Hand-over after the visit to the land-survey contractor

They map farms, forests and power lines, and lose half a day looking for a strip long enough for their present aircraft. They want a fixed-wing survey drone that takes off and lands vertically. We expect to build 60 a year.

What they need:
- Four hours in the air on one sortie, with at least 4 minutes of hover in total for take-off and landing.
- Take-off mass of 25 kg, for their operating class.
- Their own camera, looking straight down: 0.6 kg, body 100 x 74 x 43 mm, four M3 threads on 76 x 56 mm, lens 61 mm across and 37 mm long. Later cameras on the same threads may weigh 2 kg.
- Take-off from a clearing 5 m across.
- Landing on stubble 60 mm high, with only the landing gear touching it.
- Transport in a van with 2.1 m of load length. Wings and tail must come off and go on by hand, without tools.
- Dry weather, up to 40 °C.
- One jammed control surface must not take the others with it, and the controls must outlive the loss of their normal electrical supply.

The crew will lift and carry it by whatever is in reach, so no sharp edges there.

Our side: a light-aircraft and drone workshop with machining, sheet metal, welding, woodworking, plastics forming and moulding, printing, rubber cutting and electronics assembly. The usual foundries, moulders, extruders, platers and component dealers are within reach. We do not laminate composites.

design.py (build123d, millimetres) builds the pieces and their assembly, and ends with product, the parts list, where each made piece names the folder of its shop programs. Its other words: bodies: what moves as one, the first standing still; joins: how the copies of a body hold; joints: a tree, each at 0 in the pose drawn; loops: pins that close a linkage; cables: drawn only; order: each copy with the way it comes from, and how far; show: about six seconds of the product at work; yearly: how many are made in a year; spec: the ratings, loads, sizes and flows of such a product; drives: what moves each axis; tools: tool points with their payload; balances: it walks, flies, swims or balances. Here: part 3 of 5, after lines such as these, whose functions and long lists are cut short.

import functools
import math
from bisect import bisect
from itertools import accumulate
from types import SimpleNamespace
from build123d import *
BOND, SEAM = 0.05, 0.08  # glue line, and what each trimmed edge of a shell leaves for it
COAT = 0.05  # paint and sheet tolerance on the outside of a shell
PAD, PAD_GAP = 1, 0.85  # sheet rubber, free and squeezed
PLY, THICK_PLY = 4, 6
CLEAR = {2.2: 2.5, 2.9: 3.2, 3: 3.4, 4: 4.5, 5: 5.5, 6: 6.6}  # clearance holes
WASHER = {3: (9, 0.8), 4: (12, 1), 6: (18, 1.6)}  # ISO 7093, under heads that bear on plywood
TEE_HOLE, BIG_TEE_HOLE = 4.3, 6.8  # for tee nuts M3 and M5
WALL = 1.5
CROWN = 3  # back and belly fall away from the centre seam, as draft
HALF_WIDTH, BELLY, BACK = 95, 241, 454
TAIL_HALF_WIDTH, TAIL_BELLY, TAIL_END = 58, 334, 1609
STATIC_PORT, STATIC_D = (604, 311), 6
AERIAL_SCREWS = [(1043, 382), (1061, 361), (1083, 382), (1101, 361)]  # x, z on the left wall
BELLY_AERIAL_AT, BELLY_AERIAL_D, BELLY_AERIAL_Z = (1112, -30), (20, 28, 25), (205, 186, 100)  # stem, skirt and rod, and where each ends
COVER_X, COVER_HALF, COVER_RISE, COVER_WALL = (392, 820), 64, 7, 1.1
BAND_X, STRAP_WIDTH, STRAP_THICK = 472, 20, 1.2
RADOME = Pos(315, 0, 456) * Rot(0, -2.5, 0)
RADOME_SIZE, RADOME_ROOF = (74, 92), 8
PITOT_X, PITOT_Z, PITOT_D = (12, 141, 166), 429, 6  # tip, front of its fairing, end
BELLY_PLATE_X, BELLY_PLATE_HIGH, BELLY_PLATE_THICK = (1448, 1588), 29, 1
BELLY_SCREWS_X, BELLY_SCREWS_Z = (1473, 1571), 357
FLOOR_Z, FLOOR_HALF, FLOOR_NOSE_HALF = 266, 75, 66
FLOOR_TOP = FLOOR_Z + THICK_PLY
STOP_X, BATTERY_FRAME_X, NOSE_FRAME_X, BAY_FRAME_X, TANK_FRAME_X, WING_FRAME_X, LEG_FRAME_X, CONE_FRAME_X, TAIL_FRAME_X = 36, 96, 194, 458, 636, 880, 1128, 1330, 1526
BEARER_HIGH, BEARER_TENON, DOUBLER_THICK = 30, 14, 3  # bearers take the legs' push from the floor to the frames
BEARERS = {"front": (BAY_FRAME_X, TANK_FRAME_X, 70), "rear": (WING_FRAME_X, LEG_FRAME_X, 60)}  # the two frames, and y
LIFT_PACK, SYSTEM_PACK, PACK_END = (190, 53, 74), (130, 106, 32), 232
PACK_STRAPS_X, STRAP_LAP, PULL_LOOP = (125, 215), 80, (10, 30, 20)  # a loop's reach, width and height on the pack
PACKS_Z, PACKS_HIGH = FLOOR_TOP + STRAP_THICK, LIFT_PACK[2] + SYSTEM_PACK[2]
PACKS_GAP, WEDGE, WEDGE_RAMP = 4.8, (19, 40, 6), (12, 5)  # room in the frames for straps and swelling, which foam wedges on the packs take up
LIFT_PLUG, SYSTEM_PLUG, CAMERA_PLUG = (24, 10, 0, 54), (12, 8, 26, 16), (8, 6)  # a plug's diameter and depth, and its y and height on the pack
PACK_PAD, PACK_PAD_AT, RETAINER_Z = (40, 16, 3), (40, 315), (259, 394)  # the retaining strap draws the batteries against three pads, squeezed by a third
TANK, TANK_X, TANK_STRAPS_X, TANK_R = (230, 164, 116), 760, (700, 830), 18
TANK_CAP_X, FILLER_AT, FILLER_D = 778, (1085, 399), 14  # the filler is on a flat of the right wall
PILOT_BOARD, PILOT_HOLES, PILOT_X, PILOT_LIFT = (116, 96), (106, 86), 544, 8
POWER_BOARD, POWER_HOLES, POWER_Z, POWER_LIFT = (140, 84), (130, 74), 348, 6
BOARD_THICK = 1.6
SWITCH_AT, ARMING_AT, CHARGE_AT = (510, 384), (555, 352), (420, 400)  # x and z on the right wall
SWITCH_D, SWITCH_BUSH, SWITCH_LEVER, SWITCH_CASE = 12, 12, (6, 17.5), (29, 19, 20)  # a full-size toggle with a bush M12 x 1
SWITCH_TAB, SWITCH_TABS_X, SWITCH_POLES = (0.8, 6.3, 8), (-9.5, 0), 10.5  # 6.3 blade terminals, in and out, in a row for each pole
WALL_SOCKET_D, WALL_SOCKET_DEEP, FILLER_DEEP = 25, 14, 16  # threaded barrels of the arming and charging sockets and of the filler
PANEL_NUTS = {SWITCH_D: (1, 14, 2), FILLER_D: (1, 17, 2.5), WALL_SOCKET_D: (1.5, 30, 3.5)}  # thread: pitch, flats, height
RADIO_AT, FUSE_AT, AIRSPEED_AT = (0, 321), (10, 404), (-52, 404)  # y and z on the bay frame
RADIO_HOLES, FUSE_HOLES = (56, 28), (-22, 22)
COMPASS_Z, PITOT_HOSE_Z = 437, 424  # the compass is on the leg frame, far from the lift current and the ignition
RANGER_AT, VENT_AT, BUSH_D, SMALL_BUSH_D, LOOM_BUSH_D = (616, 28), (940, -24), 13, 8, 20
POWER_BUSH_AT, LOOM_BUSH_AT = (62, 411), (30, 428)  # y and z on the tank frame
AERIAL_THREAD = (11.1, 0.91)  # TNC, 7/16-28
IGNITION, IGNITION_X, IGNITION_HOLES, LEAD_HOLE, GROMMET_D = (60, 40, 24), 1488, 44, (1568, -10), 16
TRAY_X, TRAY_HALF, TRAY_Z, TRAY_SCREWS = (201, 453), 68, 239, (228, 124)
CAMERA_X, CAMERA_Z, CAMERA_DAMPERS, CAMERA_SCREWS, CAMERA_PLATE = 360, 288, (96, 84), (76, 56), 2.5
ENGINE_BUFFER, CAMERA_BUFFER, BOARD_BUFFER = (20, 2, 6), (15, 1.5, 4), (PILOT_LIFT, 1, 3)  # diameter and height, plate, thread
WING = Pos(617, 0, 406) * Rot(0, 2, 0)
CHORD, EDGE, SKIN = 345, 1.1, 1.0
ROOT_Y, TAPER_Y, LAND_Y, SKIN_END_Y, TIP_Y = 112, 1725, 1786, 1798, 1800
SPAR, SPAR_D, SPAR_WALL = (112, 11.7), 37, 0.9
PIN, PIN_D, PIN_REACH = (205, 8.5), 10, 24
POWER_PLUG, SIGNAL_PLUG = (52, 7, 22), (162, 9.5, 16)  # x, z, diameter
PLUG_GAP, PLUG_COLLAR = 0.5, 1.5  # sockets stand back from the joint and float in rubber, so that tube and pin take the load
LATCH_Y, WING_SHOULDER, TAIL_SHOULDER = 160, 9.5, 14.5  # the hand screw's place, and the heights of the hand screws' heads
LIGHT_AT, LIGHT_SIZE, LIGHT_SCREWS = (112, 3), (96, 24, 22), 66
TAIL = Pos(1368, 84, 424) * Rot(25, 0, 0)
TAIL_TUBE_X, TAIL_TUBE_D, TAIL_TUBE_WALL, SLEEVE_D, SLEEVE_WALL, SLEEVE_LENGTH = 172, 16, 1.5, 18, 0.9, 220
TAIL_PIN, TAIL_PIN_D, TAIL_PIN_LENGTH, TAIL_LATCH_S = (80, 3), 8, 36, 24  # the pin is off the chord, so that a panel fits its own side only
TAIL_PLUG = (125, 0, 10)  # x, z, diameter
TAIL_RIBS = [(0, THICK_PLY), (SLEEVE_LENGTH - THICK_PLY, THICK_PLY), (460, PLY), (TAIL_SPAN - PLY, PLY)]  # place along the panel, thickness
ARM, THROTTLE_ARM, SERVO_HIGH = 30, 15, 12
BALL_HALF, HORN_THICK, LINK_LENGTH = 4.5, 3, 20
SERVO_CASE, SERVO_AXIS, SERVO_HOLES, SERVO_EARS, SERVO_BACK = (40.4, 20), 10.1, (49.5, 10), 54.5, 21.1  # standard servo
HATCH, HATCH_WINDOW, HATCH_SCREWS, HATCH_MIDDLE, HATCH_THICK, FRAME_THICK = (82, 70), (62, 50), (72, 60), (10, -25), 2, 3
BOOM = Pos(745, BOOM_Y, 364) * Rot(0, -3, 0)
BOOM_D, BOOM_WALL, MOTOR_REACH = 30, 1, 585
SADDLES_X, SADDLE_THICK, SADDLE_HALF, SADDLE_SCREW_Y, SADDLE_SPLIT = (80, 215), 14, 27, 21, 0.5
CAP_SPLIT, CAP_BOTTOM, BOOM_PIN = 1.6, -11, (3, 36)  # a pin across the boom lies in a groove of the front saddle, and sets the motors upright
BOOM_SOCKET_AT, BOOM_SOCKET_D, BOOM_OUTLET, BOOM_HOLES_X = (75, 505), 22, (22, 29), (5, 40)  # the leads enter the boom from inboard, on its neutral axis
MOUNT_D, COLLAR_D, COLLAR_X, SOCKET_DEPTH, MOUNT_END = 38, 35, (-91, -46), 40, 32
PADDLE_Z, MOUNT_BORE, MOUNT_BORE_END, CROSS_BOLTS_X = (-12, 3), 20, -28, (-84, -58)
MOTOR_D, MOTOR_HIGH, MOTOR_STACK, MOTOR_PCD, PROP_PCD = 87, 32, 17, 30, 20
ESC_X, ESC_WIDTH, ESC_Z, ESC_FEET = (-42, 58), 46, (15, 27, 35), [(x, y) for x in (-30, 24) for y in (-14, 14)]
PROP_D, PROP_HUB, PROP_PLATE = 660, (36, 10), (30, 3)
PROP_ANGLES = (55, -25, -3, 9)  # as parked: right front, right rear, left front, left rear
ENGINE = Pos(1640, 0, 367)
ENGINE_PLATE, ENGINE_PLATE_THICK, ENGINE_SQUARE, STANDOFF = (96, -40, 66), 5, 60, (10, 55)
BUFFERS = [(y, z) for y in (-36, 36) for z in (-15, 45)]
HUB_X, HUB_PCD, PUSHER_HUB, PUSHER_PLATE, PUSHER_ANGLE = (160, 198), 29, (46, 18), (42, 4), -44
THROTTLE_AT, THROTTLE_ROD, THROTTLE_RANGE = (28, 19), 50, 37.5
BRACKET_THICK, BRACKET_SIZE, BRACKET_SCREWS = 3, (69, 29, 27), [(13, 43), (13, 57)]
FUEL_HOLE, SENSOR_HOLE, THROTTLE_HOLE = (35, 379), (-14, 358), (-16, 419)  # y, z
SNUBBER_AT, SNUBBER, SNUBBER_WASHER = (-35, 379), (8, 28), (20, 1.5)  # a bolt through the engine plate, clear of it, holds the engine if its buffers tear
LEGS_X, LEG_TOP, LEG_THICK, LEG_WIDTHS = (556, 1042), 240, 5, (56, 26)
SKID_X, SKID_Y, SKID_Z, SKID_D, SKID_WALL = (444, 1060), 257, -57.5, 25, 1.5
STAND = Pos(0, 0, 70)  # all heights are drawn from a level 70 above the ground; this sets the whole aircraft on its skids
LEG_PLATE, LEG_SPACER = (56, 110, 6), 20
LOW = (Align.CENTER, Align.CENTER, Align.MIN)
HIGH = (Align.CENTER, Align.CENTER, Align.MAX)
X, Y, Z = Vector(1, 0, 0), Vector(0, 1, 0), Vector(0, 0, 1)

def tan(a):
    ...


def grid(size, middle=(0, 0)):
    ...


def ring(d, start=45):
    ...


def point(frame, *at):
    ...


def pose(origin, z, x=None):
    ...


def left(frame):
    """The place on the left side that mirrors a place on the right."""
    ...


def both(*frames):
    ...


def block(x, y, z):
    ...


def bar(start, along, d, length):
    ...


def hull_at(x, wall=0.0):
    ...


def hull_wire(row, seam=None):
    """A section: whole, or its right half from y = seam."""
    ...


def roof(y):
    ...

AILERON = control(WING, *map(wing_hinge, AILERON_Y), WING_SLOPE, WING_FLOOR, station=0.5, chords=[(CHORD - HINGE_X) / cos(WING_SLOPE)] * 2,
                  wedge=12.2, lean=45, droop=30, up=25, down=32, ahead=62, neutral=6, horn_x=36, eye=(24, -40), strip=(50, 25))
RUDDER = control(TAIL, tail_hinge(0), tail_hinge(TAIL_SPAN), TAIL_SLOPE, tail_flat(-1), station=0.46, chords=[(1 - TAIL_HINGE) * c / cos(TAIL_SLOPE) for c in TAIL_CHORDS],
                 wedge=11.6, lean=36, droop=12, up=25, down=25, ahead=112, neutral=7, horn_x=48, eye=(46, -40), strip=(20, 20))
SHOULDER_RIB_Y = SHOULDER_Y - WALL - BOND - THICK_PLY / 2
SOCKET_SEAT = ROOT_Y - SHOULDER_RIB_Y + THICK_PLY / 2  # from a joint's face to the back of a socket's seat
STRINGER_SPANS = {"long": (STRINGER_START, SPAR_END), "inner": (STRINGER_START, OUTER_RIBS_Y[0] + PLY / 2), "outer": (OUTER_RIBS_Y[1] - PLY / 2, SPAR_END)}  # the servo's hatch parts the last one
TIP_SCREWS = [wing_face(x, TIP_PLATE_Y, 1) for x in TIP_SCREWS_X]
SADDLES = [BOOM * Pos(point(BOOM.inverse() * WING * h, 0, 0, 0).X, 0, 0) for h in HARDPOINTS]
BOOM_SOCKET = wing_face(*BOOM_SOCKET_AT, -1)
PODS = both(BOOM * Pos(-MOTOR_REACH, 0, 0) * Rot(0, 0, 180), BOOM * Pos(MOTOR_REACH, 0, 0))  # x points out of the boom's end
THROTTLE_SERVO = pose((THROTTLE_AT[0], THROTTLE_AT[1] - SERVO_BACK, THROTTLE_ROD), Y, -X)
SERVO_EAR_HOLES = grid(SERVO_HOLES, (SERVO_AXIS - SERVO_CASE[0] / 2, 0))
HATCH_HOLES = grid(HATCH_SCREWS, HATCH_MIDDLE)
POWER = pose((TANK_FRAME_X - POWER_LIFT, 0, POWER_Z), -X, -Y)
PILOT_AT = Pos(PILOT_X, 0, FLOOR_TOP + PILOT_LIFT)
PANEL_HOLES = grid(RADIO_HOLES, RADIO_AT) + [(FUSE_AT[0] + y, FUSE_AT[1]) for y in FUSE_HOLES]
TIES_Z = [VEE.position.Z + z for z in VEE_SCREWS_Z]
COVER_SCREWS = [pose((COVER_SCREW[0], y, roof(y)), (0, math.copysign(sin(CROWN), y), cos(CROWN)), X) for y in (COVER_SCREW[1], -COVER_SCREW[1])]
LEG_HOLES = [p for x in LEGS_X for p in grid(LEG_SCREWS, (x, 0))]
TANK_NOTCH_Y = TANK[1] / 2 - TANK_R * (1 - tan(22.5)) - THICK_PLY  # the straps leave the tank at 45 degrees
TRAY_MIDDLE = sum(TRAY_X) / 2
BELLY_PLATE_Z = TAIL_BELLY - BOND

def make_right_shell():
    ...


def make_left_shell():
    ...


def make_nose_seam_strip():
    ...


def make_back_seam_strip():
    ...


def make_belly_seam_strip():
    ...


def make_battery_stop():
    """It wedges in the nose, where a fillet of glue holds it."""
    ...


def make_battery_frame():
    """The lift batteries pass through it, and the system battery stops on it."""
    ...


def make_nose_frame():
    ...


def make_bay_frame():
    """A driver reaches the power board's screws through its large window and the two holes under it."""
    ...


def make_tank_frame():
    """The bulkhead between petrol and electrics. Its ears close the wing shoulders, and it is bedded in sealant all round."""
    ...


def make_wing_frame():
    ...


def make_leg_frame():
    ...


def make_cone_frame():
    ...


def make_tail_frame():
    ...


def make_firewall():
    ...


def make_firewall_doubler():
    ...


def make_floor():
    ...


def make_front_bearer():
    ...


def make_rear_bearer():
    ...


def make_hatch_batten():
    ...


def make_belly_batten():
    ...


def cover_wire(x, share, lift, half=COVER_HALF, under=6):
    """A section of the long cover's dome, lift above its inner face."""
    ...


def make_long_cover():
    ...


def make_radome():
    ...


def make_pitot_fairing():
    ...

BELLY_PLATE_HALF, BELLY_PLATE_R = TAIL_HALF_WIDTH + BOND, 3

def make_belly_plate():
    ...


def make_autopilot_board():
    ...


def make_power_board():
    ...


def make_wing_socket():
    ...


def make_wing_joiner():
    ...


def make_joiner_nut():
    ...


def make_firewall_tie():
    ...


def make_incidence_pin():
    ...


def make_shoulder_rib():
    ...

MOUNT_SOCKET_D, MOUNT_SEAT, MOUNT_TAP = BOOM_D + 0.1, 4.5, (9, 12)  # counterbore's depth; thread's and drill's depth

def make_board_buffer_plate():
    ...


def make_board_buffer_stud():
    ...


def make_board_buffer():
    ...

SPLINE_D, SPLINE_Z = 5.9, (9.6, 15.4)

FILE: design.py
def make_servo():
    middle = SERVO_AXIS - SERVO_CASE[0] / 2
    with BuildPart() as case:
        with Locations((middle, 0, 10)):
            Box(*SERVO_CASE, 36.7, align=HIGH)
        fillet(case.edges().filter_by(Axis.Z), 1)
        with BuildSketch():
            with Locations((middle, 0)):
                RectangleRounded(SERVO_EARS, SERVO_CASE[1], 1.6)
            with Locations(*SERVO_EAR_HOLES):
                Circle(1.6, mode=Mode.SUBTRACT)  # bores of the eyelets that come with it
        extrude(amount=2.5)
        with Locations((0, 0, 10)):
            Cylinder(6.5, 1.6, align=LOW)
        with Locations((-8, 0, 10)):
            Cylinder(5, 1.6, align=LOW)
        with Locations((0, 0, 11.6)):
            Hole(SPLINE_D / 2 + 0.05, 2)
    return case.part


def make_servo_output():
    with BuildPart() as output:  # 25-tooth spline, drawn plain
        with Locations((0, 0, SPLINE_Z[0])):
            Cylinder(SPLINE_D / 2, SPLINE_Z[1] - SPLINE_Z[0], align=LOW)
    return output.part


def servo_arm(length):
    top = SERVO_BACK - BALL_HALF
    with BuildPart() as arm:
        with BuildSketch(Plane.XY.offset(top)):
            SlotArc(Edge.make_line((0, 0), (length, 0)), 7)
            with Locations((length, 0)):
                Circle(1.5, mode=Mode.SUBTRACT)
        extrude(amount=-HORN_THICK)
        with Locations((0, 0, top)):
            Cylinder(5, 4.5, align=HIGH)
            Cylinder(2.7, 1.5, align=LOW)  # its screw
        with Locations((0, 0, SPLINE_Z[1])):
            Cylinder(SPLINE_D / 2, 4, align=HIGH, mode=Mode.SUBTRACT)
    return arm.part


def make_servo_arm():
    return servo_arm(ARM)


def make_throttle_arm():
    return servo_arm(THROTTLE_ARM)


def make_ball_link():
    with BuildPart() as link:
        Cylinder(5, 4.5)
        add(bar((4, 0, 0), X, 5.6, LINK_LENGTH - 4))
        add(bar((LINK_LENGTH, 0, 0), -X, 3, 12), mode=Mode.SUBTRACT)
        Sphere(3.53, mode=Mode.SUBTRACT)
    return link.part


def make_link_ball():
    with BuildPart() as ball:
        Sphere(3.5)
        Cylinder(2.4, 2 * BALL_HALF)
        Hole(1.53)
    return ball.part


def rod_length(centres):
    return 2 * math.floor(centres / 2 - LINK_LENGTH + 10)


def threaded_rod(centres):
    with BuildPart() as rod:
        Cylinder(1.5, rod_length(centres), align=HIGH)
    return rod.part


def make_aileron_rod():
    return threaded_rod(AILERON.rod)


def make_ruddervator_rod():
    return threaded_rod(RUDDER.rod)


def make_throttle_rod():
    return threaded_rod(THROTTLE_ROD)


# Bought: equipment


def brick(size, r, holes=(), d=3, depth=6):
    with BuildPart() as unit:
        Box(*size, align=LOW)
        fillet(unit.edges().filter_by(Axis.X), r)
        if holes:
            with Locations(*holes):
                Cylinder(d / 2, depth, align=LOW, mode=Mode.SUBTRACT)
    return unit.part


def socket_on(size, plug):
    return pose((size[0] / 2, *plug[2:]), X, Y)


def battery(size, plug):
    with BuildPart() as pack:
        add(brick(size, 4))
        with Locations(socket_on(size, plug)):
            Hole(plug[0] / 2, plug[1] + 0.5)
    return pack.part


def make_lift_battery():
    reach, width, z = PULL_LOOP
    with BuildPart() as pack:
        with BuildSketch(Plane.XY.offset(z)):  # webbing loop to draw and carry it by
            with Locations((LIFT_PACK[0] / 2, 0)):
                RectangleRounded(2 * reach, width, 6)
                RectangleRounded(2 * (reach - STRAP_THICK), width - 2 * STRAP_THICK, 6 - STRAP_THICK, mode=Mode.SUBTRACT)
        extrude(amount=STRAP_WIDTH / 2, both=True)
        add(battery(LIFT_PACK, LIFT_PLUG))
    return pack.part


def make_system_battery():
    return battery(SYSTEM_PACK, SYSTEM_PLUG)


def lead_plug(d, length):
    with BuildPart() as plug:
        Cylinder(d / 2 + 0.02, length, align=HIGH)
        chamfer(plug.faces().sort_by(Axis.Z)[0].edges(), 0.8)
        Cylinder(d / 2 + 2, 2 * length, align=LOW)
    return plug.part


def make_lift_plug():
    return lead_plug(*LIFT_PLUG[:2])


def make_system_plug():
    return lead_plug(*SYSTEM_PLUG[:2])


def make_camera_plug():
    return lead_plug(*CAMERA_PLUG)


def make_battery_wedge():
    with BuildPart() as wedge:
        Box(*WEDGE, align=(Align.MAX, Align.CENTER, Align.MIN))
        top = wedge.faces().sort_by(Axis.Z)[-1]
        chamfer(top.edges().sort_by(Axis.X)[0], *WEDGE_RAMP, reference=top)
    return wedge.part


def make_battery_pad():
    with BuildPart() as pad:
        Box(*PACK_PAD, align=LOW)
    return pad.part


def make_lift_fuse():
    return brick((60, 24, 22), 2, [(y, 0) for y in FUSE_HOLES])


IGNITION_SCREWS = [(-IGNITION_HOLES / 2, 0), (IGNITION_HOLES / 2, 0)]


def make_ignition_unit():
    return brick(IGNITION, 2, IGNITION_SCREWS)


AERIAL_MIDDLE = (1072, 371.5)
AERIAL_HOLES = [(x - AERIAL_MIDDLE[0], AERIAL_MIDDLE[1] - z) for x, z in AERIAL_SCREWS]


def make_radio():
    return brick((72, 42, 16), 2, grid(RADIO_HOLES))


def make_radio_aerial():
    with BuildPart() as aerial:
        add(brick((72, 42, 7), 2, AERIAL_HOLES))
        add(bar((0, -58, 10), Y, 9, 135))  # upright dipole
    return aerial.part


def make_aerial_socket():
    """It stands on the floor, with its thread through it."""
    with BuildPart() as socket:
        Cylinder(8, 2, align=LOW)
        Cylinder(3, 14, align=LOW)
        Cylinder(AERIAL_THREAD[0] / 2, 2 * THICK_PLY, align=HIGH)
    return socket.part


def make_belly_aerial_base():
    (stem, skirt, _), (neck, hem), bore = (d / 2 for d in BELLY_AERIAL_D), (z - FLOOR_Z for z in BELLY_AERIAL_Z[:2]), AERIAL_THREAD[0] / 2
    with BuildPart() as base:
        with BuildSketch(Plane.XZ):
            Polygon((0, -8), (bore, -8), (bore, 0), (stem, 0), (stem, neck), (skirt, hem), (3, hem), (3, hem + 10), (0, hem + 10), align=None)
        revolve(axis=Axis.Z)
    return base.part


def make_belly_aerial():
    with BuildPart() as rod:
        Cylinder(BELLY_AERIAL_D[2] / 2, BELLY_AERIAL_Z[1] - BELLY_AERIAL_Z[2], align=HIGH)
        fillet(rod.faces().sort_by(Axis.Z)[0].edges(), 5)
        Cylinder(3, 8, align=LOW)  # it unscrews for transport
    return rod.part


def make_satellite_aerial():
    return brick((46, 46, 16), 2)


def make_compass():
    return brick((22, 22, 8), 1.5)


def make_airspeed_sensor():
    with BuildPart() as sensor:
        add(brick((22, 28, 12), 1.5))
        add([bar((-11, y, 8), -X, 3, 5) for y in (0, -8)])
    return sensor.part


def make_rangefinder():
    with BuildPart() as sensor:
        add(brick((36, 24, 12), 2))
        with Locations((0, 0, 12)):
            Cylinder(9, 6, align=LOW)
    return sensor.part


CAMERA_SOCKET = Pos(20, -22, 43)


def make_camera():
    with BuildPart() as camera:
        add(brick((100, 74, 43), 4, grid(CAMERA_SCREWS)))
        with Locations(CAMERA_SOCKET):
            Hole(CAMERA_PLUG[0] / 2, CAMERA_PLUG[1] + 0.5)
        Cylinder(30.5, 37, align=HIGH)
        with Locations((0, 0, -37)):
            Cylinder(20, 3, align=LOW, mode=Mode.SUBTRACT)
    return camera.part


def make_window():
    with BuildPart() as pane:
        Cylinder(30, 2, align=LOW)
    return pane.part


TANK_CAP = Pos(TANK_CAP_X - TANK_X, 0, TANK[2] - 1)


def make_tank():
    with BuildPart() as tank:
        Box(*TANK, align=LOW)
        fillet(tank.edges(), TANK_R)
        with BuildPart(mode=Mode.SUBTRACT) as room:
            with Locations((0, 0, 1.5)):
                Box(*(v - 3 for v in TANK), align=LOW)
            fillet(room.edges(), TANK_R - 1.5)
        with Locations(TANK_CAP):
            Cylinder(16, 20, align=LOW)  # screw cap, with the level sender
        for out in (Y, -Y, X):  # nipples for the weighted pickup, the vent and the filling hose
            add(bar(point(TANK_CAP, Z * 12 + out * 10), out, 4, 16))
            add([bar(point(TANK_CAP, Z * 12 + out * 5), out, 2.4, 21), bar(point(TANK_CAP, Z * 13.5 + out * 5), -Z, 3, 16)], mode=Mode.SUBTRACT)
    return tank.part


def make_filler_valve():
    with BuildPart() as valve:  # its poppet is left off
        Cylinder(FILLER_D / 2 + 3, 3, align=LOW)
        chamfer(valve.faces().sort_by(Axis.Z)[-1].edges(), 1)
        Cylinder(FILLER_D / 2, FILLER_DEEP, align=HIGH)
        Cylinder(2, 24, align=HIGH)
        with Locations((0, 0, 3)):
            CounterBoreHole(1.2, 4, 10)
    return valve.part


def make_fuel_filter():
    with BuildPart() as body:
        Cylinder(BUSH_D / 2 - 0.8, 22)
        Cylinder(2, 38)
        Hole(1.2)
    return body.part


def make_battery_strap():
    with BuildPart() as loop:
        with BuildSketch(Plane.YZ):
            with Locations((0, PACKS_HIGH / 2)):
                RectangleRounded(2 * (LIFT_PACK[1] + STRAP_THICK), PACKS_HIGH + 2 * STRAP_THICK, 4 + STRAP_THICK)
                RectangleRounded(2 * LIFT_PACK[1], PACKS_HIGH, 4, mode=Mode.SUBTRACT)
            with Locations((0, PACKS_HIGH + 1.5 * STRAP_THICK)):
                Rectangle(STRAP_LAP, STRAP_THICK)  # where its ends lap
        extrude(amount=STRAP_WIDTH / 2, both=True)
    return loop.part


def make_retaining_strap():
    """From two slots of the nose frame round the batteries' aft face; its cam buckle draws them forward."""
    low, high = (z + side * STRAP_THICK / 2 for z, side in zip(RETAINER_Z, (1, -1)))
    aft = NOSE_FRAME_X + PLY + 1
    with BuildPart() as strap:
        with BuildSketch(Plane.XZ):
            with BuildLine():
                Polyline((NOSE_FRAME_X, low), (aft, low), (PACK_END, PACKS_Z), (PACK_END, PACKS_Z + PACKS_HIGH), (aft, high), (NOSE_FRAME_X, high))
                offset(amount=STRAP_THICK, side=Side.RIGHT)
            make_face()
            with Locations(*[(NOSE_FRAME_X, z) for z in RETAINER_Z]):
                Rectangle(3, 9, align=(Align.MAX, Align.CENTER))  # sewn stops
            with Locations((PACK_END + STRAP_THICK, PACKS_Z + 22)):
                Rectangle(7, 30, align=(Align.MIN, Align.CENTER))  # buckle
        extrude(amount=STRAP_WIDTH / 2, both=True)
    return strap.part


def make_cover_seal():
    """Over the tank frame, it parts the two bays under the long cover, which squeezes it by 0.8 at the crown."""
    half = COVER_HALF - 2
    with BuildPart() as seal:
        extrude(Face(cover_wire(0, 1, 0.8)), 5, dir=X, both=True)
        with BuildSketch(Plane.YZ):
            Polygon(*[(y, roof(y) + BOND) for y in (-half, 0, half)], (half, BACK + 20), (-half, BACK + 20), align=None)
        extrude(amount=5, both=True, mode=Mode.INTERSECT)
    return seal.part


def make_tank_strap():
    """A closed loop round the tank and the floor under it."""
    half, top = TANK[1] / 2, TANK[2]
    side = [(TANK_NOTCH_Y, -THICK_PLY), (half, half - TANK_NOTCH_Y - THICK_PLY), (half, top)]
    with BuildPart() as loop:
        with BuildSketch(Plane.YZ) as band:
            Polygon(*side, *[(-y, z) for y, z in side[::-1]], align=None)
            inside = fillet(band.vertices().filter_by_position(Axis.Y, 0, top), TANK_R)
            offset(amount=STRAP_THICK)
            add(inside, mode=Mode.SUBTRACT)
        extrude(amount=STRAP_WIDTH / 2, both=True)
    return loop.part


def make_cover_strap():
    def outline(grown):
        row = (0, *hull_at(BAND_X, -grown - BOND)[1:])
        return Face(hull_wire(row)) + Face(cover_wire(0, 1, COVER_WALL + grown + BOND, COVER_HALF + grown + BOND))

    with BuildPart() as band:
        extrude(outline(STRAP_THICK) - outline(0), STRAP_WIDTH / 2, dir=X, both=True)
        with Locations((2, 0, BACK + COVER_RISE + COVER_WALL + 0.6)):
            Box(STRAP_WIDTH + 6, 34, 3, align=LOW)  # buckle
    return band.part


def make_pitot_tube():
    with BuildPart() as probe:
        Cylinder(PITOT_D / 2, PITOT_X[2] - PITOT_X[0], align=LOW)
        chamfer(probe.faces().sort_by(Axis.Z)[0].edges(), 1.5)
        Cylinder(1.5, PITOT_X[2] - PITOT_X[0] + 6, align=LOW)  # nipple
        Hole(1)
    return probe.part


def make_navigation_light():
    """Three facets, which look forward, outward and aft; its base lies on z = 0."""
    length, high, deep = LIGHT_SIZE
    with BuildPart() as housing:
        with BuildSketch():
            Polygon((-length / 2, 0), (-length / 2 + 3, -3), (-10, -high / 2), (10, -high / 2), (length / 2 - 3, -3), (length / 2, 0), (length / 2 - 3, 3), (10, high / 2 - 3), (-10, high / 2 - 3), (-length / 2 + 3, 3), align=None)
        extrude(amount=deep)
        with BuildSketch(Plane.XZ):
            Polygon((-length / 2, 0), (length / 2, 0), (length / 2, 2), (10, deep), (-10, deep), (-length / 2, 2), align=None)
        extrude(amount=high, both=True, mode=Mode.INTERSECT)
        add(make_light_diodes(), mode=Mode.SUBTRACT)
        with Locations(pose((0, high / 2 - 3, 7), Y)):
            Cylinder(3, 1.8, align=LOW)  # head of the screw that closes it
            with Locations((0, 0, 1.8)):
                Box(6, 0.8, 0.9, align=HIGH, mode=Mode.SUBTRACT)
        with Locations((-LIGHT_SCREWS / 2, 0, deep), (LIGHT_SCREWS / 2, 0, deep)):
            CounterBoreHole(CLEAR[2.2] / 2, 2.4, deep - 3.5)
    return housing.part


@functools.cache
def make_light_diodes():
    length, _, deep = LIGHT_SIZE
    slope = math.degrees(math.atan2(deep - 2, length / 2 - 10))
    with BuildPart() as diodes:
        add(block((-24, 24), (-4, 2), (5, 9)))
        with Locations(*[(x, -1.5, deep + 0.3) for x in (-4.5, 0, 4.5)]):
            Box(2.4, 15, deep - 6, align=HIGH)
        for side in (-1, 1):
            for k in range(3):
                with Locations(Pos(side * 10, -1.5, deep) * Rot(0, side * slope, 0) * Pos(side * (6 + 4.5 * k), 0, 0.3)):
                    Box(2.4, 13 - 1.5 * k, 13.5 - 2.6 * k, align=HIGH)
    return diodes.part


# Keyed round connectors at the wing and tail roots. Each half is glued in from behind, and z = 0 is the joint's face.

PLUG_BACK, SOCKET_BACK = THICK_PLY + 8, SOCKET_SEAT + PLUG_COLLAR + 6


def root_plug(d):
    with BuildPart() as plug:
        Cylinder(d / 2, PLUG_BACK, align=HIGH)
        with Locations((0, 0, -THICK_PLY - BOND)):
            Cylinder(d / 2 + 2, 2, align=HIGH)
        Cylinder(d / 2 - 2.1, 9, align=LOW)
        chamfer(plug.faces().sort_by(Axis.Z)[-1].edges(), 1.2)
    return plug.part


def root_socket(d):
    with BuildPart() as socket:
        with Locations((0, 0, -PLUG_GAP)):
            Cylinder(d / 2, SOCKET_BACK - PLUG_GAP, align=HIGH)
            CounterSinkHole(d / 2 - 2, d / 2 - 1.2, 9.5, 90)
        with Locations((0, 0, -SOCKET_SEAT - BOND - PLUG_COLLAR)):
            Cylinder(d / 2 + 2, 2, align=HIGH)
    return socket.part


def socket_collar(d):
    with BuildPart() as collar:
        with Locations((0, 0, -SOCKET_SEAT - BOND)):
            Cylinder(d / 2 + PLUG_COLLAR, THICK_PLY, align=LOW)
            Cylinder(d / 2 + 2 * PLUG_COLLAR, PLUG_COLLAR, align=HIGH)
        Hole(d / 2)
    return collar.part


def make_power_socket():
    return root_socket(POWER_PLUG[2])


def make_power_collar():
    return socket_collar(POWER_PLUG[2])


def make_power_plug():
    return root_plug(POWER_PLUG[2])


def make_signal_socket():
    return root_socket(SIGNAL_PLUG[2])


def make_signal_collar():
    return socket_collar(SIGNAL_PLUG[2])


def make_signal_plug():
    return root_plug(SIGNAL_PLUG[2])


def make_tail_socket():
    return root_socket(TAIL_PLUG[2])


def make_tail_collar():
    return socket_collar(TAIL_PLUG[2])


def make_tail_plug():
    return root_plug(TAIL_PLUG[2])


def make_boom_socket():
    """Its flange is bonded inside the wing's lower skin, whose outer face is z = 0."""
    with BuildPart() as socket:
        Cylinder(BOOM_SOCKET_D / 2, 18)
        with Locations((0, 0, -SKIN - 2 * BOND)):
            Cylinder(BOOM_SOCKET_D / 2 + 3.5, 2, align=HIGH)
    return socket.part


def make_boom_plug():
    reach, drop = BOOM_OUTLET
    with BuildPart() as plug:  # its coupling ring is drawn in one with it
        with Locations((0, 0, 1)):
            Cylinder(BOOM_SOCKET_D / 2 + 2.5, 13, align=LOW)
            Cylinder(BOOM_SOCKET_D / 2, drop + 9, align=LOW)
            Cylinder(BOOM_SOCKET_D / 2, 8, align=LOW, mode=Mode.SUBTRACT)
        fillet(plug.faces().sort_by(Axis.Z)[-1].edges(), 1.5)
        add(bar((0, 0, drop), X, 16, reach))
    return plug.part


def make_boom_pin():
    with BuildPart() as pin:
        Cylinder(BOOM_PIN[0] / 2 + 0.02, BOOM_PIN[1])
        chamfer(pin.edges().filter_by(GeomType.CIRCLE), 0.3)
        Hole(0.9)
    return pin.part


def make_charge_socket():
    with BuildPart() as socket:  # with its cap on
        Cylinder(WALL_SOCKET_D / 2 + 2, 8, align=LOW)
        chamfer(socket.faces().sort_by(Axis.Z)[-1].edges(), 1)
        Cylinder(WALL_SOCKET_D / 2, WALL_SOCKET_DEEP, align=HIGH)
    return socket.part


def make_arming_plug():
    with BuildPart() as plug:
        Cylinder(WALL_SOCKET_D / 2, WALL_SOCKET_DEEP, align=HIGH)
        Cylinder(WALL_SOCKET_D / 2 + 2, 3, align=LOW)
        Box(18, 9, 22, align=LOW)
        add(bar((0, -5, 16), Y, 6, 10), mode=Mode.SUBTRACT)
    return plug.part

def make_main_switch():
    with BuildPart() as switch:
        Box(*SWITCH_CASE, align=HIGH)
        Cylinder(SWITCH_D / 2, SWITCH_BUSH, align=LOW)
        Cylinder(SWITCH_LEVER[0] / 2, SWITCH_BUSH + SWITCH_LEVER[1], align=LOW)
        with Locations(*[(x, pole * SWITCH_POLES / 2, -SWITCH_CASE[2]) for x in SWITCH_TABS_X for pole in (-1, 1)]):
            Box(*SWITCH_TAB, align=HIGH)
    return switch.part


def panel_nut(d):
    _, flats, high = PANEL_NUTS[d]
    with BuildPart() as nut:
        with BuildSketch():
            RegularPolygon(flats / 2, 6, major_radius=False)
            Circle(d / 2, mode=Mode.SUBTRACT)
        extrude(amount=high)
    return nut.part


def make_switch_nut():
    return panel_nut(SWITCH_D)


def make_socket_nut():
    return panel_nut(WALL_SOCKET_D)


def make_filler_nut():
    return panel_nut(FILLER_D)


def make_grommet():
    with BuildPart() as rubber:
        with Locations((0, 0, -BELLY_PLATE_THICK / 2)):
            Cylinder(10, 5)
            Cylinder(10, BELLY_PLATE_THICK, mode=Mode.SUBTRACT)
            Cylinder(GROMMET_D / 2, 5)
        Hole(6)
    return rubber.part


def bush(d, length):
    with BuildPart() as flanged:
        Cylinder(d / 2 + 1.5, 1.2, align=LOW)
        Cylinder(d / 2 + 0.2, length, align=HIGH)  # squeezed into a hole of d
        Hole(d / 2 - 1)
    return flanged.part


def make_cable_bush():
    return bush(BUSH_D, 5)


def make_loom_bush():
    return bush(LOOM_BUSH_D, 5)


def make_small_cable_bush():
    return bush(SMALL_BUSH_D, 3)


def make_static_port():
    with BuildPart() as port:
        Cylinder(STATIC_D / 2 - BOND, 3, align=HIGH)
        with Locations((0, 0, -WALL - BOND)):
            Cylinder(10, 1.5, align=HIGH)  # flange, bonded inside the wall
        Cylinder(1.5, 9, align=HIGH)
        Hole(1)
    return port.part


def make_skid_plug():
    with BuildPart() as plug:
        Cylinder(SKID_D / 2, 3, align=LOW)
        chamfer(plug.faces().sort_by(Axis.Z)[-1].edges(), 1)
        Cylinder(SKID_D / 2 - SKID_WALL - BOND, 12, align=HIGH)
    return plug.part


# Bought: fasteners


def sleeve(d, bore, length):
    with BuildPart() as spacer:
        Cylinder(d / 2, length, align=LOW)
        Hole(bore / 2)
    return spacer.part


def make_leg_spacer():
    return sleeve(10, 5.3, LEG_SPACER)


def make_board_spacer():
    return sleeve(6, 3.2, POWER_LIFT)


def washer(d):
    return sleeve(WASHER[d][0], round(1.07 * d, 1), WASHER[d][1])


def make_panel_washer():
    return washer(3)


def make_frame_washer():
    return washer(4)


def make_firewall_washer():
    return washer(6)


def make_snubber_spacer():
    return sleeve(SNUBBER[0], 5.3, SNUBBER[1])


def make_snubber_washer():
    return sleeve(SNUBBER_WASHER[0], 5.3, SNUBBER_WASHER[1])


def tee_nut(thread, hole, length, flange):
    with BuildPart() as nut:  # its prongs are left off
        Cylinder(flange / 2, 1, align=HIGH)
        Cylinder(hole / 2 - BOND, length, align=LOW)
        Hole(thread / 2)
    return nut.part


def make_tee_nut():
    return tee_nut(3, TEE_HOLE, 3.5, 10)


def make_snubber_nut():
    return tee_nut(5, BIG_TEE_HOLE - 0.3, 8, 15)


RING, RING_WIRE = (27, 21), 2.6


def ring_pivot(shoulder):
    return Pos(0, 0, shoulder - 2.1)


def ring_screw(d, length, shoulder):
    """A hand screw, with a cross hole that grips its folding ring."""
    with BuildPart() as screw:
        Cylinder(d / 2, length, align=HIGH)
        Cylinder(4.5, shoulder, align=LOW)
        add(bar(point(ring_pivot(shoulder), -5, 0, 0), X, RING_WIRE - 0.04, 10), mode=Mode.SUBTRACT)
    return screw.part


def screw_ring():
    with BuildPart() as loop:
        with BuildSketch(mode=Mode.PRIVATE) as outline:
            RectangleRounded(*RING, 5.5, align=(Align.CENTER, Align.MIN))
        with BuildSketch(Plane.YZ):
            Circle(RING_WIRE / 2)
        sweep(path=outline.wire())
    return loop.part


def make_wing_ring():
    return screw_ring()


def make_tail_ring():
    return screw_ring()


def make_wing_screw():
    return ring_screw(5, 25, WING_SHOULDER)


def make_tail_screw():
    return ring_screw(4, 14, TAIL_SHOULDER)


@functools.cache
def fastener(name):
    """A standard screw, with its head on z = 0, or a nut."""
    kind, size = name.split()
    d, length = (*map(float, size.lstrip("M").split("x")), 0)[:2]
    with BuildPart() as part:
        if not length:
            flats, high, whole = {"ISO4032 M3": (5.5, 2.2, 2.4), "ISO10511 M3": (5.5, 2.4, 4)}[name]
            with BuildSketch():
                RegularPolygon(flats / 2, 6, major_radius=False)
            extrude(amount=high)
            Cylinder(flats * 0.47, whole, align=LOW)
            Hole(d / 2)
            return part.part
        head, high, key = {"ISO4762": {3: (5.5, 3, 2.5), 4: (7, 4, 3), 5: (8.5, 5, 4)}, "ISO7380": {3: (5.7, 1.65, 2), 4: (7.6, 2.2, 2.5), 5: (9.5, 2.75, 3), 6: (10.5, 3.3, 4)},
                           "TAPPING": {2.2: (4.2, 1.8, 0), 2.9: (5.5, 2.4, 0)}}[kind][d]
        rim, crown = {"ISO4762": (0.9, 0.9), "ISO7380": (0.25, 0.5), "TAPPING": (0.55, 0.67)}[kind]
        tip = (0.1 * d, 0.8 * d) if kind == "TAPPING" else (0.38 * d, 0.12 * d)
        with BuildSketch(Plane.XZ):
            Polygon((0, -length), (tip[0], -length), (d / 2, tip[1] - length), (d / 2, 0), (head / 2, 0), (head / 2, rim * high), (crown * head / 2, high), (0, high), align=None)
        revolve(axis=Axis.Z)
        with BuildSketch(Plane.XY.offset(high)):
            if key:
                RegularPolygon(key / 2, 6, major_radius=False)
            else:
                Rectangle(0.55 * head, 0.5)
                Rectangle(0.5, 0.55 * head)
        extrude(amount=-0.55 * high, mode=Mode.SUBTRACT)
    return part.part


# Places. The right side's copies come first.

OVER = Rot(180, 0, 0)
SURFACES = [(c, side) for c in (AILERON, RUDDER) for side in (1, -1)]
SURFACE_NAMES = ["right aileron", "left aileron", "right ruddervator", "left ruddervator"]


def sided(side, frame):
    return frame if side > 0 else left(frame)


def on_surfaces(places):
    """Places for each of the four surfaces; places(c) gives them in its panel's frame."""
    return [sided(side, c.panel * at) for c, side in SURFACES for at in places(c)]


def link_ends(a, b, axis):
    return [pose(a, axis, b - a), pose(b, axis, a - b)]


def rod_place(a, b):
    return pose((a + b) / 2 + (b - a).normalized() * (rod_length((b - a).length) / 2), b - a)


def on_washers(places, d):
    return [at * Pos(0, 0, WASHER[d][1]) for at in places]


def buffer_plates(at, size):
    return [at, at * Pos(0, 0, size[0]) * OVER]


THROTTLE_BALLS = [Vector(THROTTLE_AT[0] + THROTTLE_ARM, THROTTLE_AT[1], z) for z in (THROTTLE_ROD, 0)]
LINKS = on_surfaces(lambda c: link_ends(*c.balls, c.axis)) + [ENGINE * at for at in link_ends(*THROTTLE_BALLS, Y)]
SERVOS = on_surfaces(lambda c: [c.servo]) + [ENGINE * THROTTLE_SERVO]
ROTORS = [pod * Rot(0, 0, angle) for pod, angle in zip(PODS, PROP_ANGLES)]
PROPS = [at * Pos(0, 0, PADDLE_Z[0] - MOTOR_HIGH - PROP_HUB[1]) for at in ROTORS]
CRANK = ENGINE * Rot(PUSHER_ANGLE, 0, 0)
PUSHER = CRANK * pose((HUB_X[1] + PUSHER_HUB[1], 0, 0), -X, Y)
ENGINE_BUFFERS = [ENGINE * pose((-ENGINE_PLATE_THICK - ENGINE_BUFFER[0], y, z), X) for y, z in BUFFERS]
CAMERA_BUFFERS = [Pos(x, y, CAMERA_Z - CAMERA_PLATE - CAMERA_BUFFER[0]) for x, y in grid(CAMERA_DAMPERS, (CAMERA_X, 0))]
STANDOFFS = [ENGINE * pose((0, y, z), X) for y, z in grid((ENGINE_SQUARE, ENGINE_SQUARE))]
AERIAL = pose((AERIAL_MIDDLE[0], WALL + BOND - HALF_WIDTH, AERIAL_MIDDLE[1]), Y, X)
RADIO, FUSE = (pose((BAY_FRAME_X + PLY, *at), X, Y) for at in (RADIO_AT, FUSE_AT))
AIRSPEED = pose((BAY_FRAME_X + PLY + BOND, *AIRSPEED_AT), X, Z)
RANGER = Pos(*RANGER_AT, FLOOR_TOP + BOND + 12) * OVER * Rot(0, 0, 90)
VENT = Pos(*VENT_AT, BELLY + abs(VENT_AT[1]) * tan(CROWN) + WALL)
LIFT_PACKS, SYSTEM_AT = both(Pos(PACK_END - LIFT_PACK[0] / 2, LIFT_PACK[1] / 2, PACKS_Z)), Pos(PACK_END - SYSTEM_PACK[0] / 2, 0, PACKS_Z + LIFT_PACK[2])
LIFT_SOCKETS, SYSTEM_SOCKET = [at * socket_on(LIFT_PACK, LIFT_PLUG) for at in LIFT_PACKS], SYSTEM_AT * socket_on(SYSTEM_PACK, SYSTEM_PLUG)
PACK_WEDGES = [at for x, high in ((BATTERY_FRAME_X + PLY + 1, LIFT_PACK[2]), (NOSE_FRAME_X + PLY + 1, PACKS_HIGH))
               for at in (*both(pose((x, LIFT_PACK[1] + BOND, PACKS_Z + LIFT_PACK[2] / 2), Y, X)), Pos(x, 0, PACKS_Z + high + BOND))]
PACK_PADS = [*both(pose((STOP_X + PLY + BOND, *PACK_PAD_AT), X, Z)), pose((BATTERY_FRAME_X + PLY + BOND, 0, SYSTEM_AT.position.Z + SYSTEM_PACK[2] / 2), X, Y)]
CAMERA = Pos(CAMERA_X, 0, CAMERA_Z)
COMPASS = pose((LEG_FRAME_X - BOND, 0, COMPASS_Z), -X, Y)
AERIAL_SOCKET = Pos(*BELLY_AERIAL_AT, FLOOR_TOP + BOND)
BOOM_SOCKETS = both(WING * BOOM_SOCKET)
SNUBBER_FOOT = pose((TAIL_END + THICK_PLY, *SNUBBER_AT), X)
WING_SCREWS = [WING * Pos(SPAR[0], side * LATCH_Y, SPAR[1] + SPAR_D / 2) * Rot(0, 0, 90 + 90 * side) for side in (1, -1)]
TAIL_SCREWS = both(TAIL * pose((TAIL_TUBE_X, TAIL_LATCH_S, -SLEEVE_D / 2), -Z, -Y))
LIGHTS = [WING * pose((LIGHT_AT[0], TIP_Y, LIGHT_AT[1]), Y, -X), left(WING * Pos(LIGHT_AT[0], TIP_Y, LIGHT_AT[1])) * Rot(90, 0, 0)]
CROSS_BOLTS = [pod * Pos(x, 0, 0) for pod in PODS for x in CROSS_BOLTS_X]
SKIDS = [pose((0, side * SKID_Y, SKID_Z), Y * -side, Z * -side) for side in (1, -1)]
SKID_NUTS = [at * Pos(0, x, 0) for at in SKIDS for x in LEGS_X]
PILOT_POSTS = [PILOT_AT * Pos(x, y) for x, y in grid(PILOT_HOLES)]
POWER_POSTS = [POWER * Pos(x, y) for x, y in grid(POWER_HOLES)]
BOARD_BUFFERS = [at * Pos(0, 0, -PILOT_LIFT) for at in PILOT_POSTS]
TEE_NUTS = [at * Pos(0, 0, -depth - BOND) for places, depth in ((COVER_SCREWS, WALL + BOND + THICK_PLY), (POWER_POSTS, POWER_LIFT + PLY), (BOARD_BUFFERS, THICK_PLY)) for at in places]
PANEL_WASHERS = [pose((BAY_FRAME_X, y, z), -X) for y, z in PANEL_HOLES]
FRAME_WASHERS = [pose((x, 0, z), out) for x, out in ((TAIL_FRAME_X, -X), (TAIL_END + THICK_PLY, X)) for z in TIES_Z]
FIREWALL_WASHERS = [at * OVER * Pos(0, 0, THICK_PLY + DOUBLER_THICK) for at in ENGINE_BUFFERS]
SWITCH, ARMING, CHARGE, FILLER = (pose((x, HALF_WIDTH + gap, z), Y, X) for (x, z), gap in ((SWITCH_AT, -WALL), (ARMING_AT, COAT), (CHARGE_AT, COAT), (FILLER_AT, 0)))
PAST_WALL = Pos(Z=WALL + COAT)
BUSHES = [*both(*[BOOM * pose((x, -BOOM_D / 2, 0), -Y) for x in BOOM_HOLES_X]), *(pose((TAIL_END + THICK_PLY, *at), X) for at in (FUEL_HOLE, SENSOR_HOLE, THROTTLE_HOLE)),
          *(pose((ENGINE.position.X - ENGINE_PLATE_THICK, *at), -X) for at in (FUEL_HOLE, THROTTLE_HOLE)), *both(pose((TANK_FRAME_X, *POWER_BUSH_AT), -X))]

SCREWS = {  # what is bought, and where
    "Motor screw": ("ISO4762 M4x16", [pod * Pos(x, y, PADDLE_Z[1] - MOUNT_SEAT) for pod in PODS for x, y in ring(MOTOR_PCD)]),
    "Controller screw": ("ISO4762 M3x25", [pod * Pos(x, y, ESC_Z[0] + 6) for pod in PODS for x, y in ESC_FEET]),
    "Rotor screw": ("ISO4762 M3x18", [at * OVER * Pos(x, y, PROP_PLATE[1]) for at in PROPS for x, y in ring(PROP_PCD)]),
    "Mount bolt": ("ISO4762 M3x40", [at * Pos(0, 0, COLLAR_D / 2) for at in CROSS_BOLTS]),
    "Mount nut": ("ISO10511 M3", [at * OVER * Pos(0, 0, COLLAR_D / 2) for at in CROSS_BOLTS]),
    "Front saddle screw": ("ISO4762 M4x50", both(*[SADDLES[0] * Pos(0, y, CAP_BOTTOM) * OVER for y in (-SADDLE_SCREW_Y, SADDLE_SCREW_Y)])),
    "Rear saddle screw": ("ISO4762 M4x45", both(*[SADDLES[1] * Pos(0, y, CAP_BOTTOM) * OVER for y in (-SADDLE_SCREW_Y, SADDLE_SCREW_Y)])),
    "Tip screw": ("TAPPING 2.2x6.5", both(*[WING * at for at in TIP_SCREWS])),
    "Light screw": ("TAPPING 2.2x9.5", [at * Pos(side * LIGHT_SCREWS / 2, 0, 3.5) for at in LIGHTS for side in (-1, 1)]),
    "Hatch screw": ("ISO7380 M3x8", on_surfaces(lambda c: [c.hatch * Pos(x, y, -HATCH_THICK - PAD_GAP) * OVER for x, y in HATCH_HOLES])),
    "Servo screw": ("TAPPING 2.9x9.5", [at * Pos(x, y, 2.5) for at in SERVOS[:4] for x, y in SERVO_EAR_HOLES]),
    "Throttle servo screw": ("ISO7380 M3x6", [SERVOS[4] * Pos(x, y, 2.5) for x, y in SERVO_EAR_HOLES]),
    "Link screw": ("ISO4762 M3x12", [at * Pos(0, 0, BALL_HALF) for at in LINKS]),
    "Rod nut": ("ISO4032 M3", [at * pose((LINK_LENGTH + 2.4, 0, 0), -X, Y) for at in LINKS]),
    "Bracket screw": ("ISO7380 M4x8", [ENGINE * pose((BRACKET_THICK, y, z), X) for y, z in BRACKET_SCREWS]),
    "Engine screw": ("ISO4762 M5x70", [at * OVER * Pos(0, 0, ENGINE_PLATE_THICK) for at in STANDOFFS]),
    "Firewall screw": ("ISO7380 M6x16", on_washers(FIREWALL_WASHERS, 6)),
    "Plate screw": ("ISO7380 M6x10", [at * Pos(0, 0, ENGINE_BUFFER[0] + ENGINE_PLATE_THICK) for at in ENGINE_BUFFERS]),
    "Pusher screw": ("ISO4762 M5x30", [PUSHER * OVER * Pos(x, y, PUSHER_PLATE[1]) for x, y in ring(HUB_PCD)]),
    "Joiner screw": ("ISO4762 M4x14", on_washers(FRAME_WASHERS[:2], 4)),
    "Tie screw": ("ISO4762 M4x75", on_washers(FRAME_WASHERS[2:], 4)),
    "Snubber screw": ("ISO4762 M5x40", [SNUBBER_FOOT * Pos(0, 0, SNUBBER[1] + SNUBBER_WASHER[1])]),
    "Leg screw": ("ISO7380 M5x35", [Pos(x, y, LEG_TOP - LEG_THICK) * OVER for x, y in LEG_HOLES]),
    "Skid screw": ("ISO7380 M5x12", [at * Pos(0, 0, SKID_D / 2 + LEG_THICK) for at in SKID_NUTS]),
    "Cover screw": ("ISO7380 M3x10", [at * Pos(0, 0, COVER_WALL + 0.1) for at in COVER_SCREWS]),
    "Belly screw": ("TAPPING 2.9x9.5", both(*[pose((x, BELLY_PLATE_HALF + BELLY_PLATE_THICK, BELLY_SCREWS_Z), Y) for x in BELLY_SCREWS_X])),
    "Ignition screw": ("ISO7380 M3x6", [Pos(IGNITION_X + x, y, BELLY_PLATE_Z - BELLY_PLATE_THICK) * OVER for x, y in IGNITION_SCREWS]),
    "Aerial screw": ("ISO7380 M3x6", [pose((x, -HALF_WIDTH - 0.15, z), -Y) for x, z in AERIAL_SCREWS]),
    "Panel screw": ("ISO7380 M3x10", on_washers(PANEL_WASHERS, 3)),
    "Autopilot screw": ("ISO7380 M3x4", [at * Pos(0, 0, BOARD_THICK) for at in PILOT_POSTS]),
    "Power board screw": ("ISO4762 M3x12", [at * Pos(0, 0, BOARD_THICK) for at in POWER_POSTS]),
    "Tray screw": ("ISO7380 M4x25", [Pos(x, y, TRAY_Z) * OVER for x, y in grid(TRAY_SCREWS, (TRAY_MIDDLE, 0))]),
    "Post screw": ("ISO7380 M4x35", [at * OVER * Pos(0, 0, at.position.Z - TRAY_Z) for at in CAMERA_BUFFERS]),
    "Camera plate screw": ("ISO7380 M4x6", [at * Pos(0, 0, CAMERA_BUFFER[0] + CAMERA_PLATE) for at in CAMERA_BUFFERS]),
    "Camera screw": ("ISO7380 M3x6", [Pos(x, y, CAMERA_Z - CAMERA_PLATE) * OVER for x, y in grid(CAMERA_SCREWS, (CAMERA_X, 0))]),
}


def put(part, places):
    return [STAND * at * part for at in places]


def screws(name):
    return put(fastener(SCREWS[name][0]), SCREWS[name][1])


def in_wings(*ys):
    return both(*[WING * Pos(0, y, 0) for y in ys])


def tail_ribs(k):
    s, thick = TAIL_RIBS[k]
    return both(TAIL * Pos(0, s + thick / 2, 0))


def stringers(name, seats):
    return both(*[WING * Pos(0, sum(STRINGER_SPANS[name]) / 2, 0) * seat for seat in seats])


def at_hatches(z, thick):
    """Places for a flat piece at each hatch; on the left it is turned over."""
    return [at for c in (AILERON, RUDDER) for at in (c.panel * c.hatch * Pos(0, 0, z), left(c.panel * c.hatch * Pos(0, 0, z + thick)) * OVER)]


def plugs(plug, toward):
    return both(WING * pose((plug[0], ROOT_Y, plug[1]), toward, X))


def tail_plugs(toward):
    return both(TAIL * pose((TAIL_PLUG[0], 0, TAIL_PLUG[1]), toward, X))


if __name__ == "__main__":
    assembly = Compound(children=[
        STAND * make_left_shell(),  # Left shell-1
        STAND * make_right_shell(),  # Right shell-1
        STAND * Pos(0, 0, FLOOR_Z) * make_floor(),  # Floor-1
        STAND * Pos(STOP_X, 0, 0) * make_battery_stop(),  # Battery stop-1
        STAND * Pos(BATTERY_FRAME_X, 0, 0) * make_battery_frame(),  # Battery frame-1
        STAND * Pos(NOSE_FRAME_X, 0, 0) * make_nose_frame(),  # Nose frame-1
        STAND * Pos(BAY_FRAME_X, 0, 0) * make_bay_frame(),  # Bay frame-1
        STAND * Pos(TANK_FRAME_X, 0, 0) * make_tank_frame(),  # Tank frame-1
        STAND * Pos(WING_FRAME_X, 0, 0) * make_wing_frame(),  # Wing frame-1
        STAND * Pos(LEG_FRAME_X, 0, 0) * make_leg_frame(),  # Leg frame-1
        STAND * Pos(CONE_FRAME_X, 0, 0) * make_cone_frame(),  # Cone frame-1
        STAND * Pos(TAIL_FRAME_X, 0, 0) * make_tail_frame(),  # Tail frame-1
        *put(make_front_bearer(), both(Pos(0, BEARERS["front"][2], FLOOR_TOP))),  # Front bearer
        *put(make_rear_bearer(), both(Pos(0, BEARERS["rear"][2], FLOOR_TOP))),  # Rear bearer
        STAND * make_nose_seam_strip(),  # Nose seam strip-1
        STAND * make_back_seam_strip(),  # Back seam strip-1
        STAND * make_belly_seam_strip(),  # Belly seam strip-1
        *put(make_firewall_tie(), [Pos(0, 0, z) * Rot(0, 0, -90) for z in TIES_Z]),  # Firewall tie
        STAND * Pos(TAIL_END, 0, 0) * make_firewall(),  # Firewall-1
        STAND * Pos(TAIL_END - DOUBLER_THICK, 0, 0) * make_firewall_doubler(),  # Firewall doubler-1
        *put(make_hatch_batten(), [at * Pos(0, 0, -WALL - BOND) for at in COVER_SCREWS]),  # Hatch batten
        *put(make_belly_batten(), both(pose((0, TAIL_HALF_WIDTH - WALL - BOND, BELLY_SCREWS_Z), Y, X))),  # Belly batten
        *put(make_shoulder_rib(), in_wings(SHOULDER_RIB_Y)),  # Shoulder rib
        STAND * WING * Pos(SPAR[0], 0, SPAR[1]) * make_wing_socket(),  # Wing socket-1
        STAND * WING * Pos(SPAR[0], 0, SPAR[1]) * make_wing_joiner(),  # Wing joiner-1
        *put(make_joiner_nut(), [WING * Pos(SPAR[0], side * LATCH_Y, SPAR[1]) * Rot(0, 0, 90) for side in (1, -1)]),  # Joiner nut
        STAND * WING * Pos(PIN[0], 0, PIN[1]) * make_incidence_pin(),  # Incidence pin-1
        *put(make_power_socket(), plugs(POWER_PLUG, Y)),  # Power socket
        *put(make_power_collar(), plugs(POWER_PLUG, Y)),  # Power collar
        *put(make_signal_socket(), plugs(SIGNAL_PLUG, Y)),  # Signal socket
        *put(make_signal_collar(), plugs(SIGNAL_PLUG, Y)),  # Signal collar
        STAND * make_long_cover(),  # Long cover-1
        STAND * Pos(TANK_FRAME_X + PLY / 2, 0, 0) * make_cover_seal(),  # Cover seal-1
        STAND * Pos(BAND_X, 0, 0) * make_cover_strap(),  # Cover strap-1
        STAND * RADOME * make_radome(),  # Radome-1
        STAND * RADOME * Pos(0, 0, -RADOME_ROOF - BOND) * OVER * make_satellite_aerial(),  # Satellite aerial-1
        STAND * Pos(PITOT_X[1], 0, PITOT_Z) * make_pitot_fairing(),  # Pitot fairing-1
        STAND * pose((PITOT_X[0], 0, PITOT_Z), X) * make_pitot_tube(),  # Pitot tube-1
        STAND * Pos(0, 0, BELLY_PLATE_Z) * make_belly_plate(),  # Belly plate-1
        STAND * Pos(*LEAD_HOLE, BELLY_PLATE_Z) * make_grommet(),  # Grommet-1
        STAND * Pos(IGNITION_X, 0, BELLY_PLATE_Z) * make_ignition_unit(),  # Ignition unit-1
        STAND * RADIO * make_radio(),  # Radio-1
        STAND * AERIAL * make_radio_aerial(),  # Radio aerial-1
        STAND * COMPASS * make_compass(),  # Compass-1
        STAND * AERIAL_SOCKET * make_aerial_socket(),  # Aerial socket-1
        STAND * Pos(*BELLY_AERIAL_AT, FLOOR_Z) * make_belly_aerial_base(),  # Belly aerial base-1
        STAND * Pos(*BELLY_AERIAL_AT, BELLY_AERIAL_Z[1]) * make_belly_aerial(),  # Belly aerial-1
        STAND * FUSE * make_lift_fuse(),  # Lift fuse-1
        *put(make_lift_battery(), LIFT_PACKS),  # Lift battery
        *put(make_lift_plug(), LIFT_SOCKETS),  # Lift plug
        STAND * SYSTEM_AT * make_system_battery(),  # System battery-1
        STAND * SYSTEM_SOCKET * make_system_plug(),  # System plug-1
        *put(make_battery_strap(), [Pos(x, 0, PACKS_Z) for x in PACK_STRAPS_X]),  # Battery strap
        *put(make_battery_pad(), PACK_PADS),  # Battery pad
        *put(make_battery_wedge(), PACK_WEDGES),  # Battery wedge
        STAND * make_retaining_strap(),  # Retaining strap-1
        STAND * CHARGE * make_charge_socket(),  # Charge socket-1
        STAND * FILLER * make_filler_valve(),  # Filler valve-1
        STAND * Pos(TANK_X, 0, FLOOR_TOP) * make_tank(),  # Tank-1
        *put(make_tank_strap(), [Pos(x, 0, FLOOR_TOP) for x in TANK_STRAPS_X]),  # Tank strap
        STAND * pose((TAIL_END, *FUEL_HOLE), X) * make_fuel_filter(),  # Fuel filter-1
        STAND * PILOT_AT * make_autopilot_board(),  # Autopilot board-1
        *put(make_board_buffer(), BOARD_BUFFERS),  # Board buffer
        *put(make_board_buffer_stud(), BOARD_BUFFERS),  # Board buffer stud
        *put(make_board_buffer_plate(), [at * OVER for at in PILOT_POSTS]),  # Board buffer plate
        *put(make_tee_nut(), TEE_NUTS),  # Tee nut
        *put(make_panel_washer(), PANEL_WASHERS),  # Panel washer
        *put(make_frame_washer(), FRAME_WASHERS),  # Frame washer
        *put(make_firewall_washer(), FIREWALL_WASHERS),  # Firewall washer
        STAND * POWER * make_power_board(),  # Power board-1
        *put(make_board_spacer(), [at * OVER for at in POWER_POSTS]),  # Board spacer
        STAND * SWITCH * make_main_switch(),  # Main switch-1
        STAND * SWITCH * PAST_WALL * make_switch_nut(),  # Switch nut-1
        STAND * ARMING * make_arming_plug(),  # Arming plug-1
        *put(make_socket_nut(), [at * OVER * PAST_WALL for at in (ARMING, CHARGE)]),  # Socket nut
        STAND * FILLER * OVER * PAST_WALL * make_filler_nut(),  # Filler nut-1
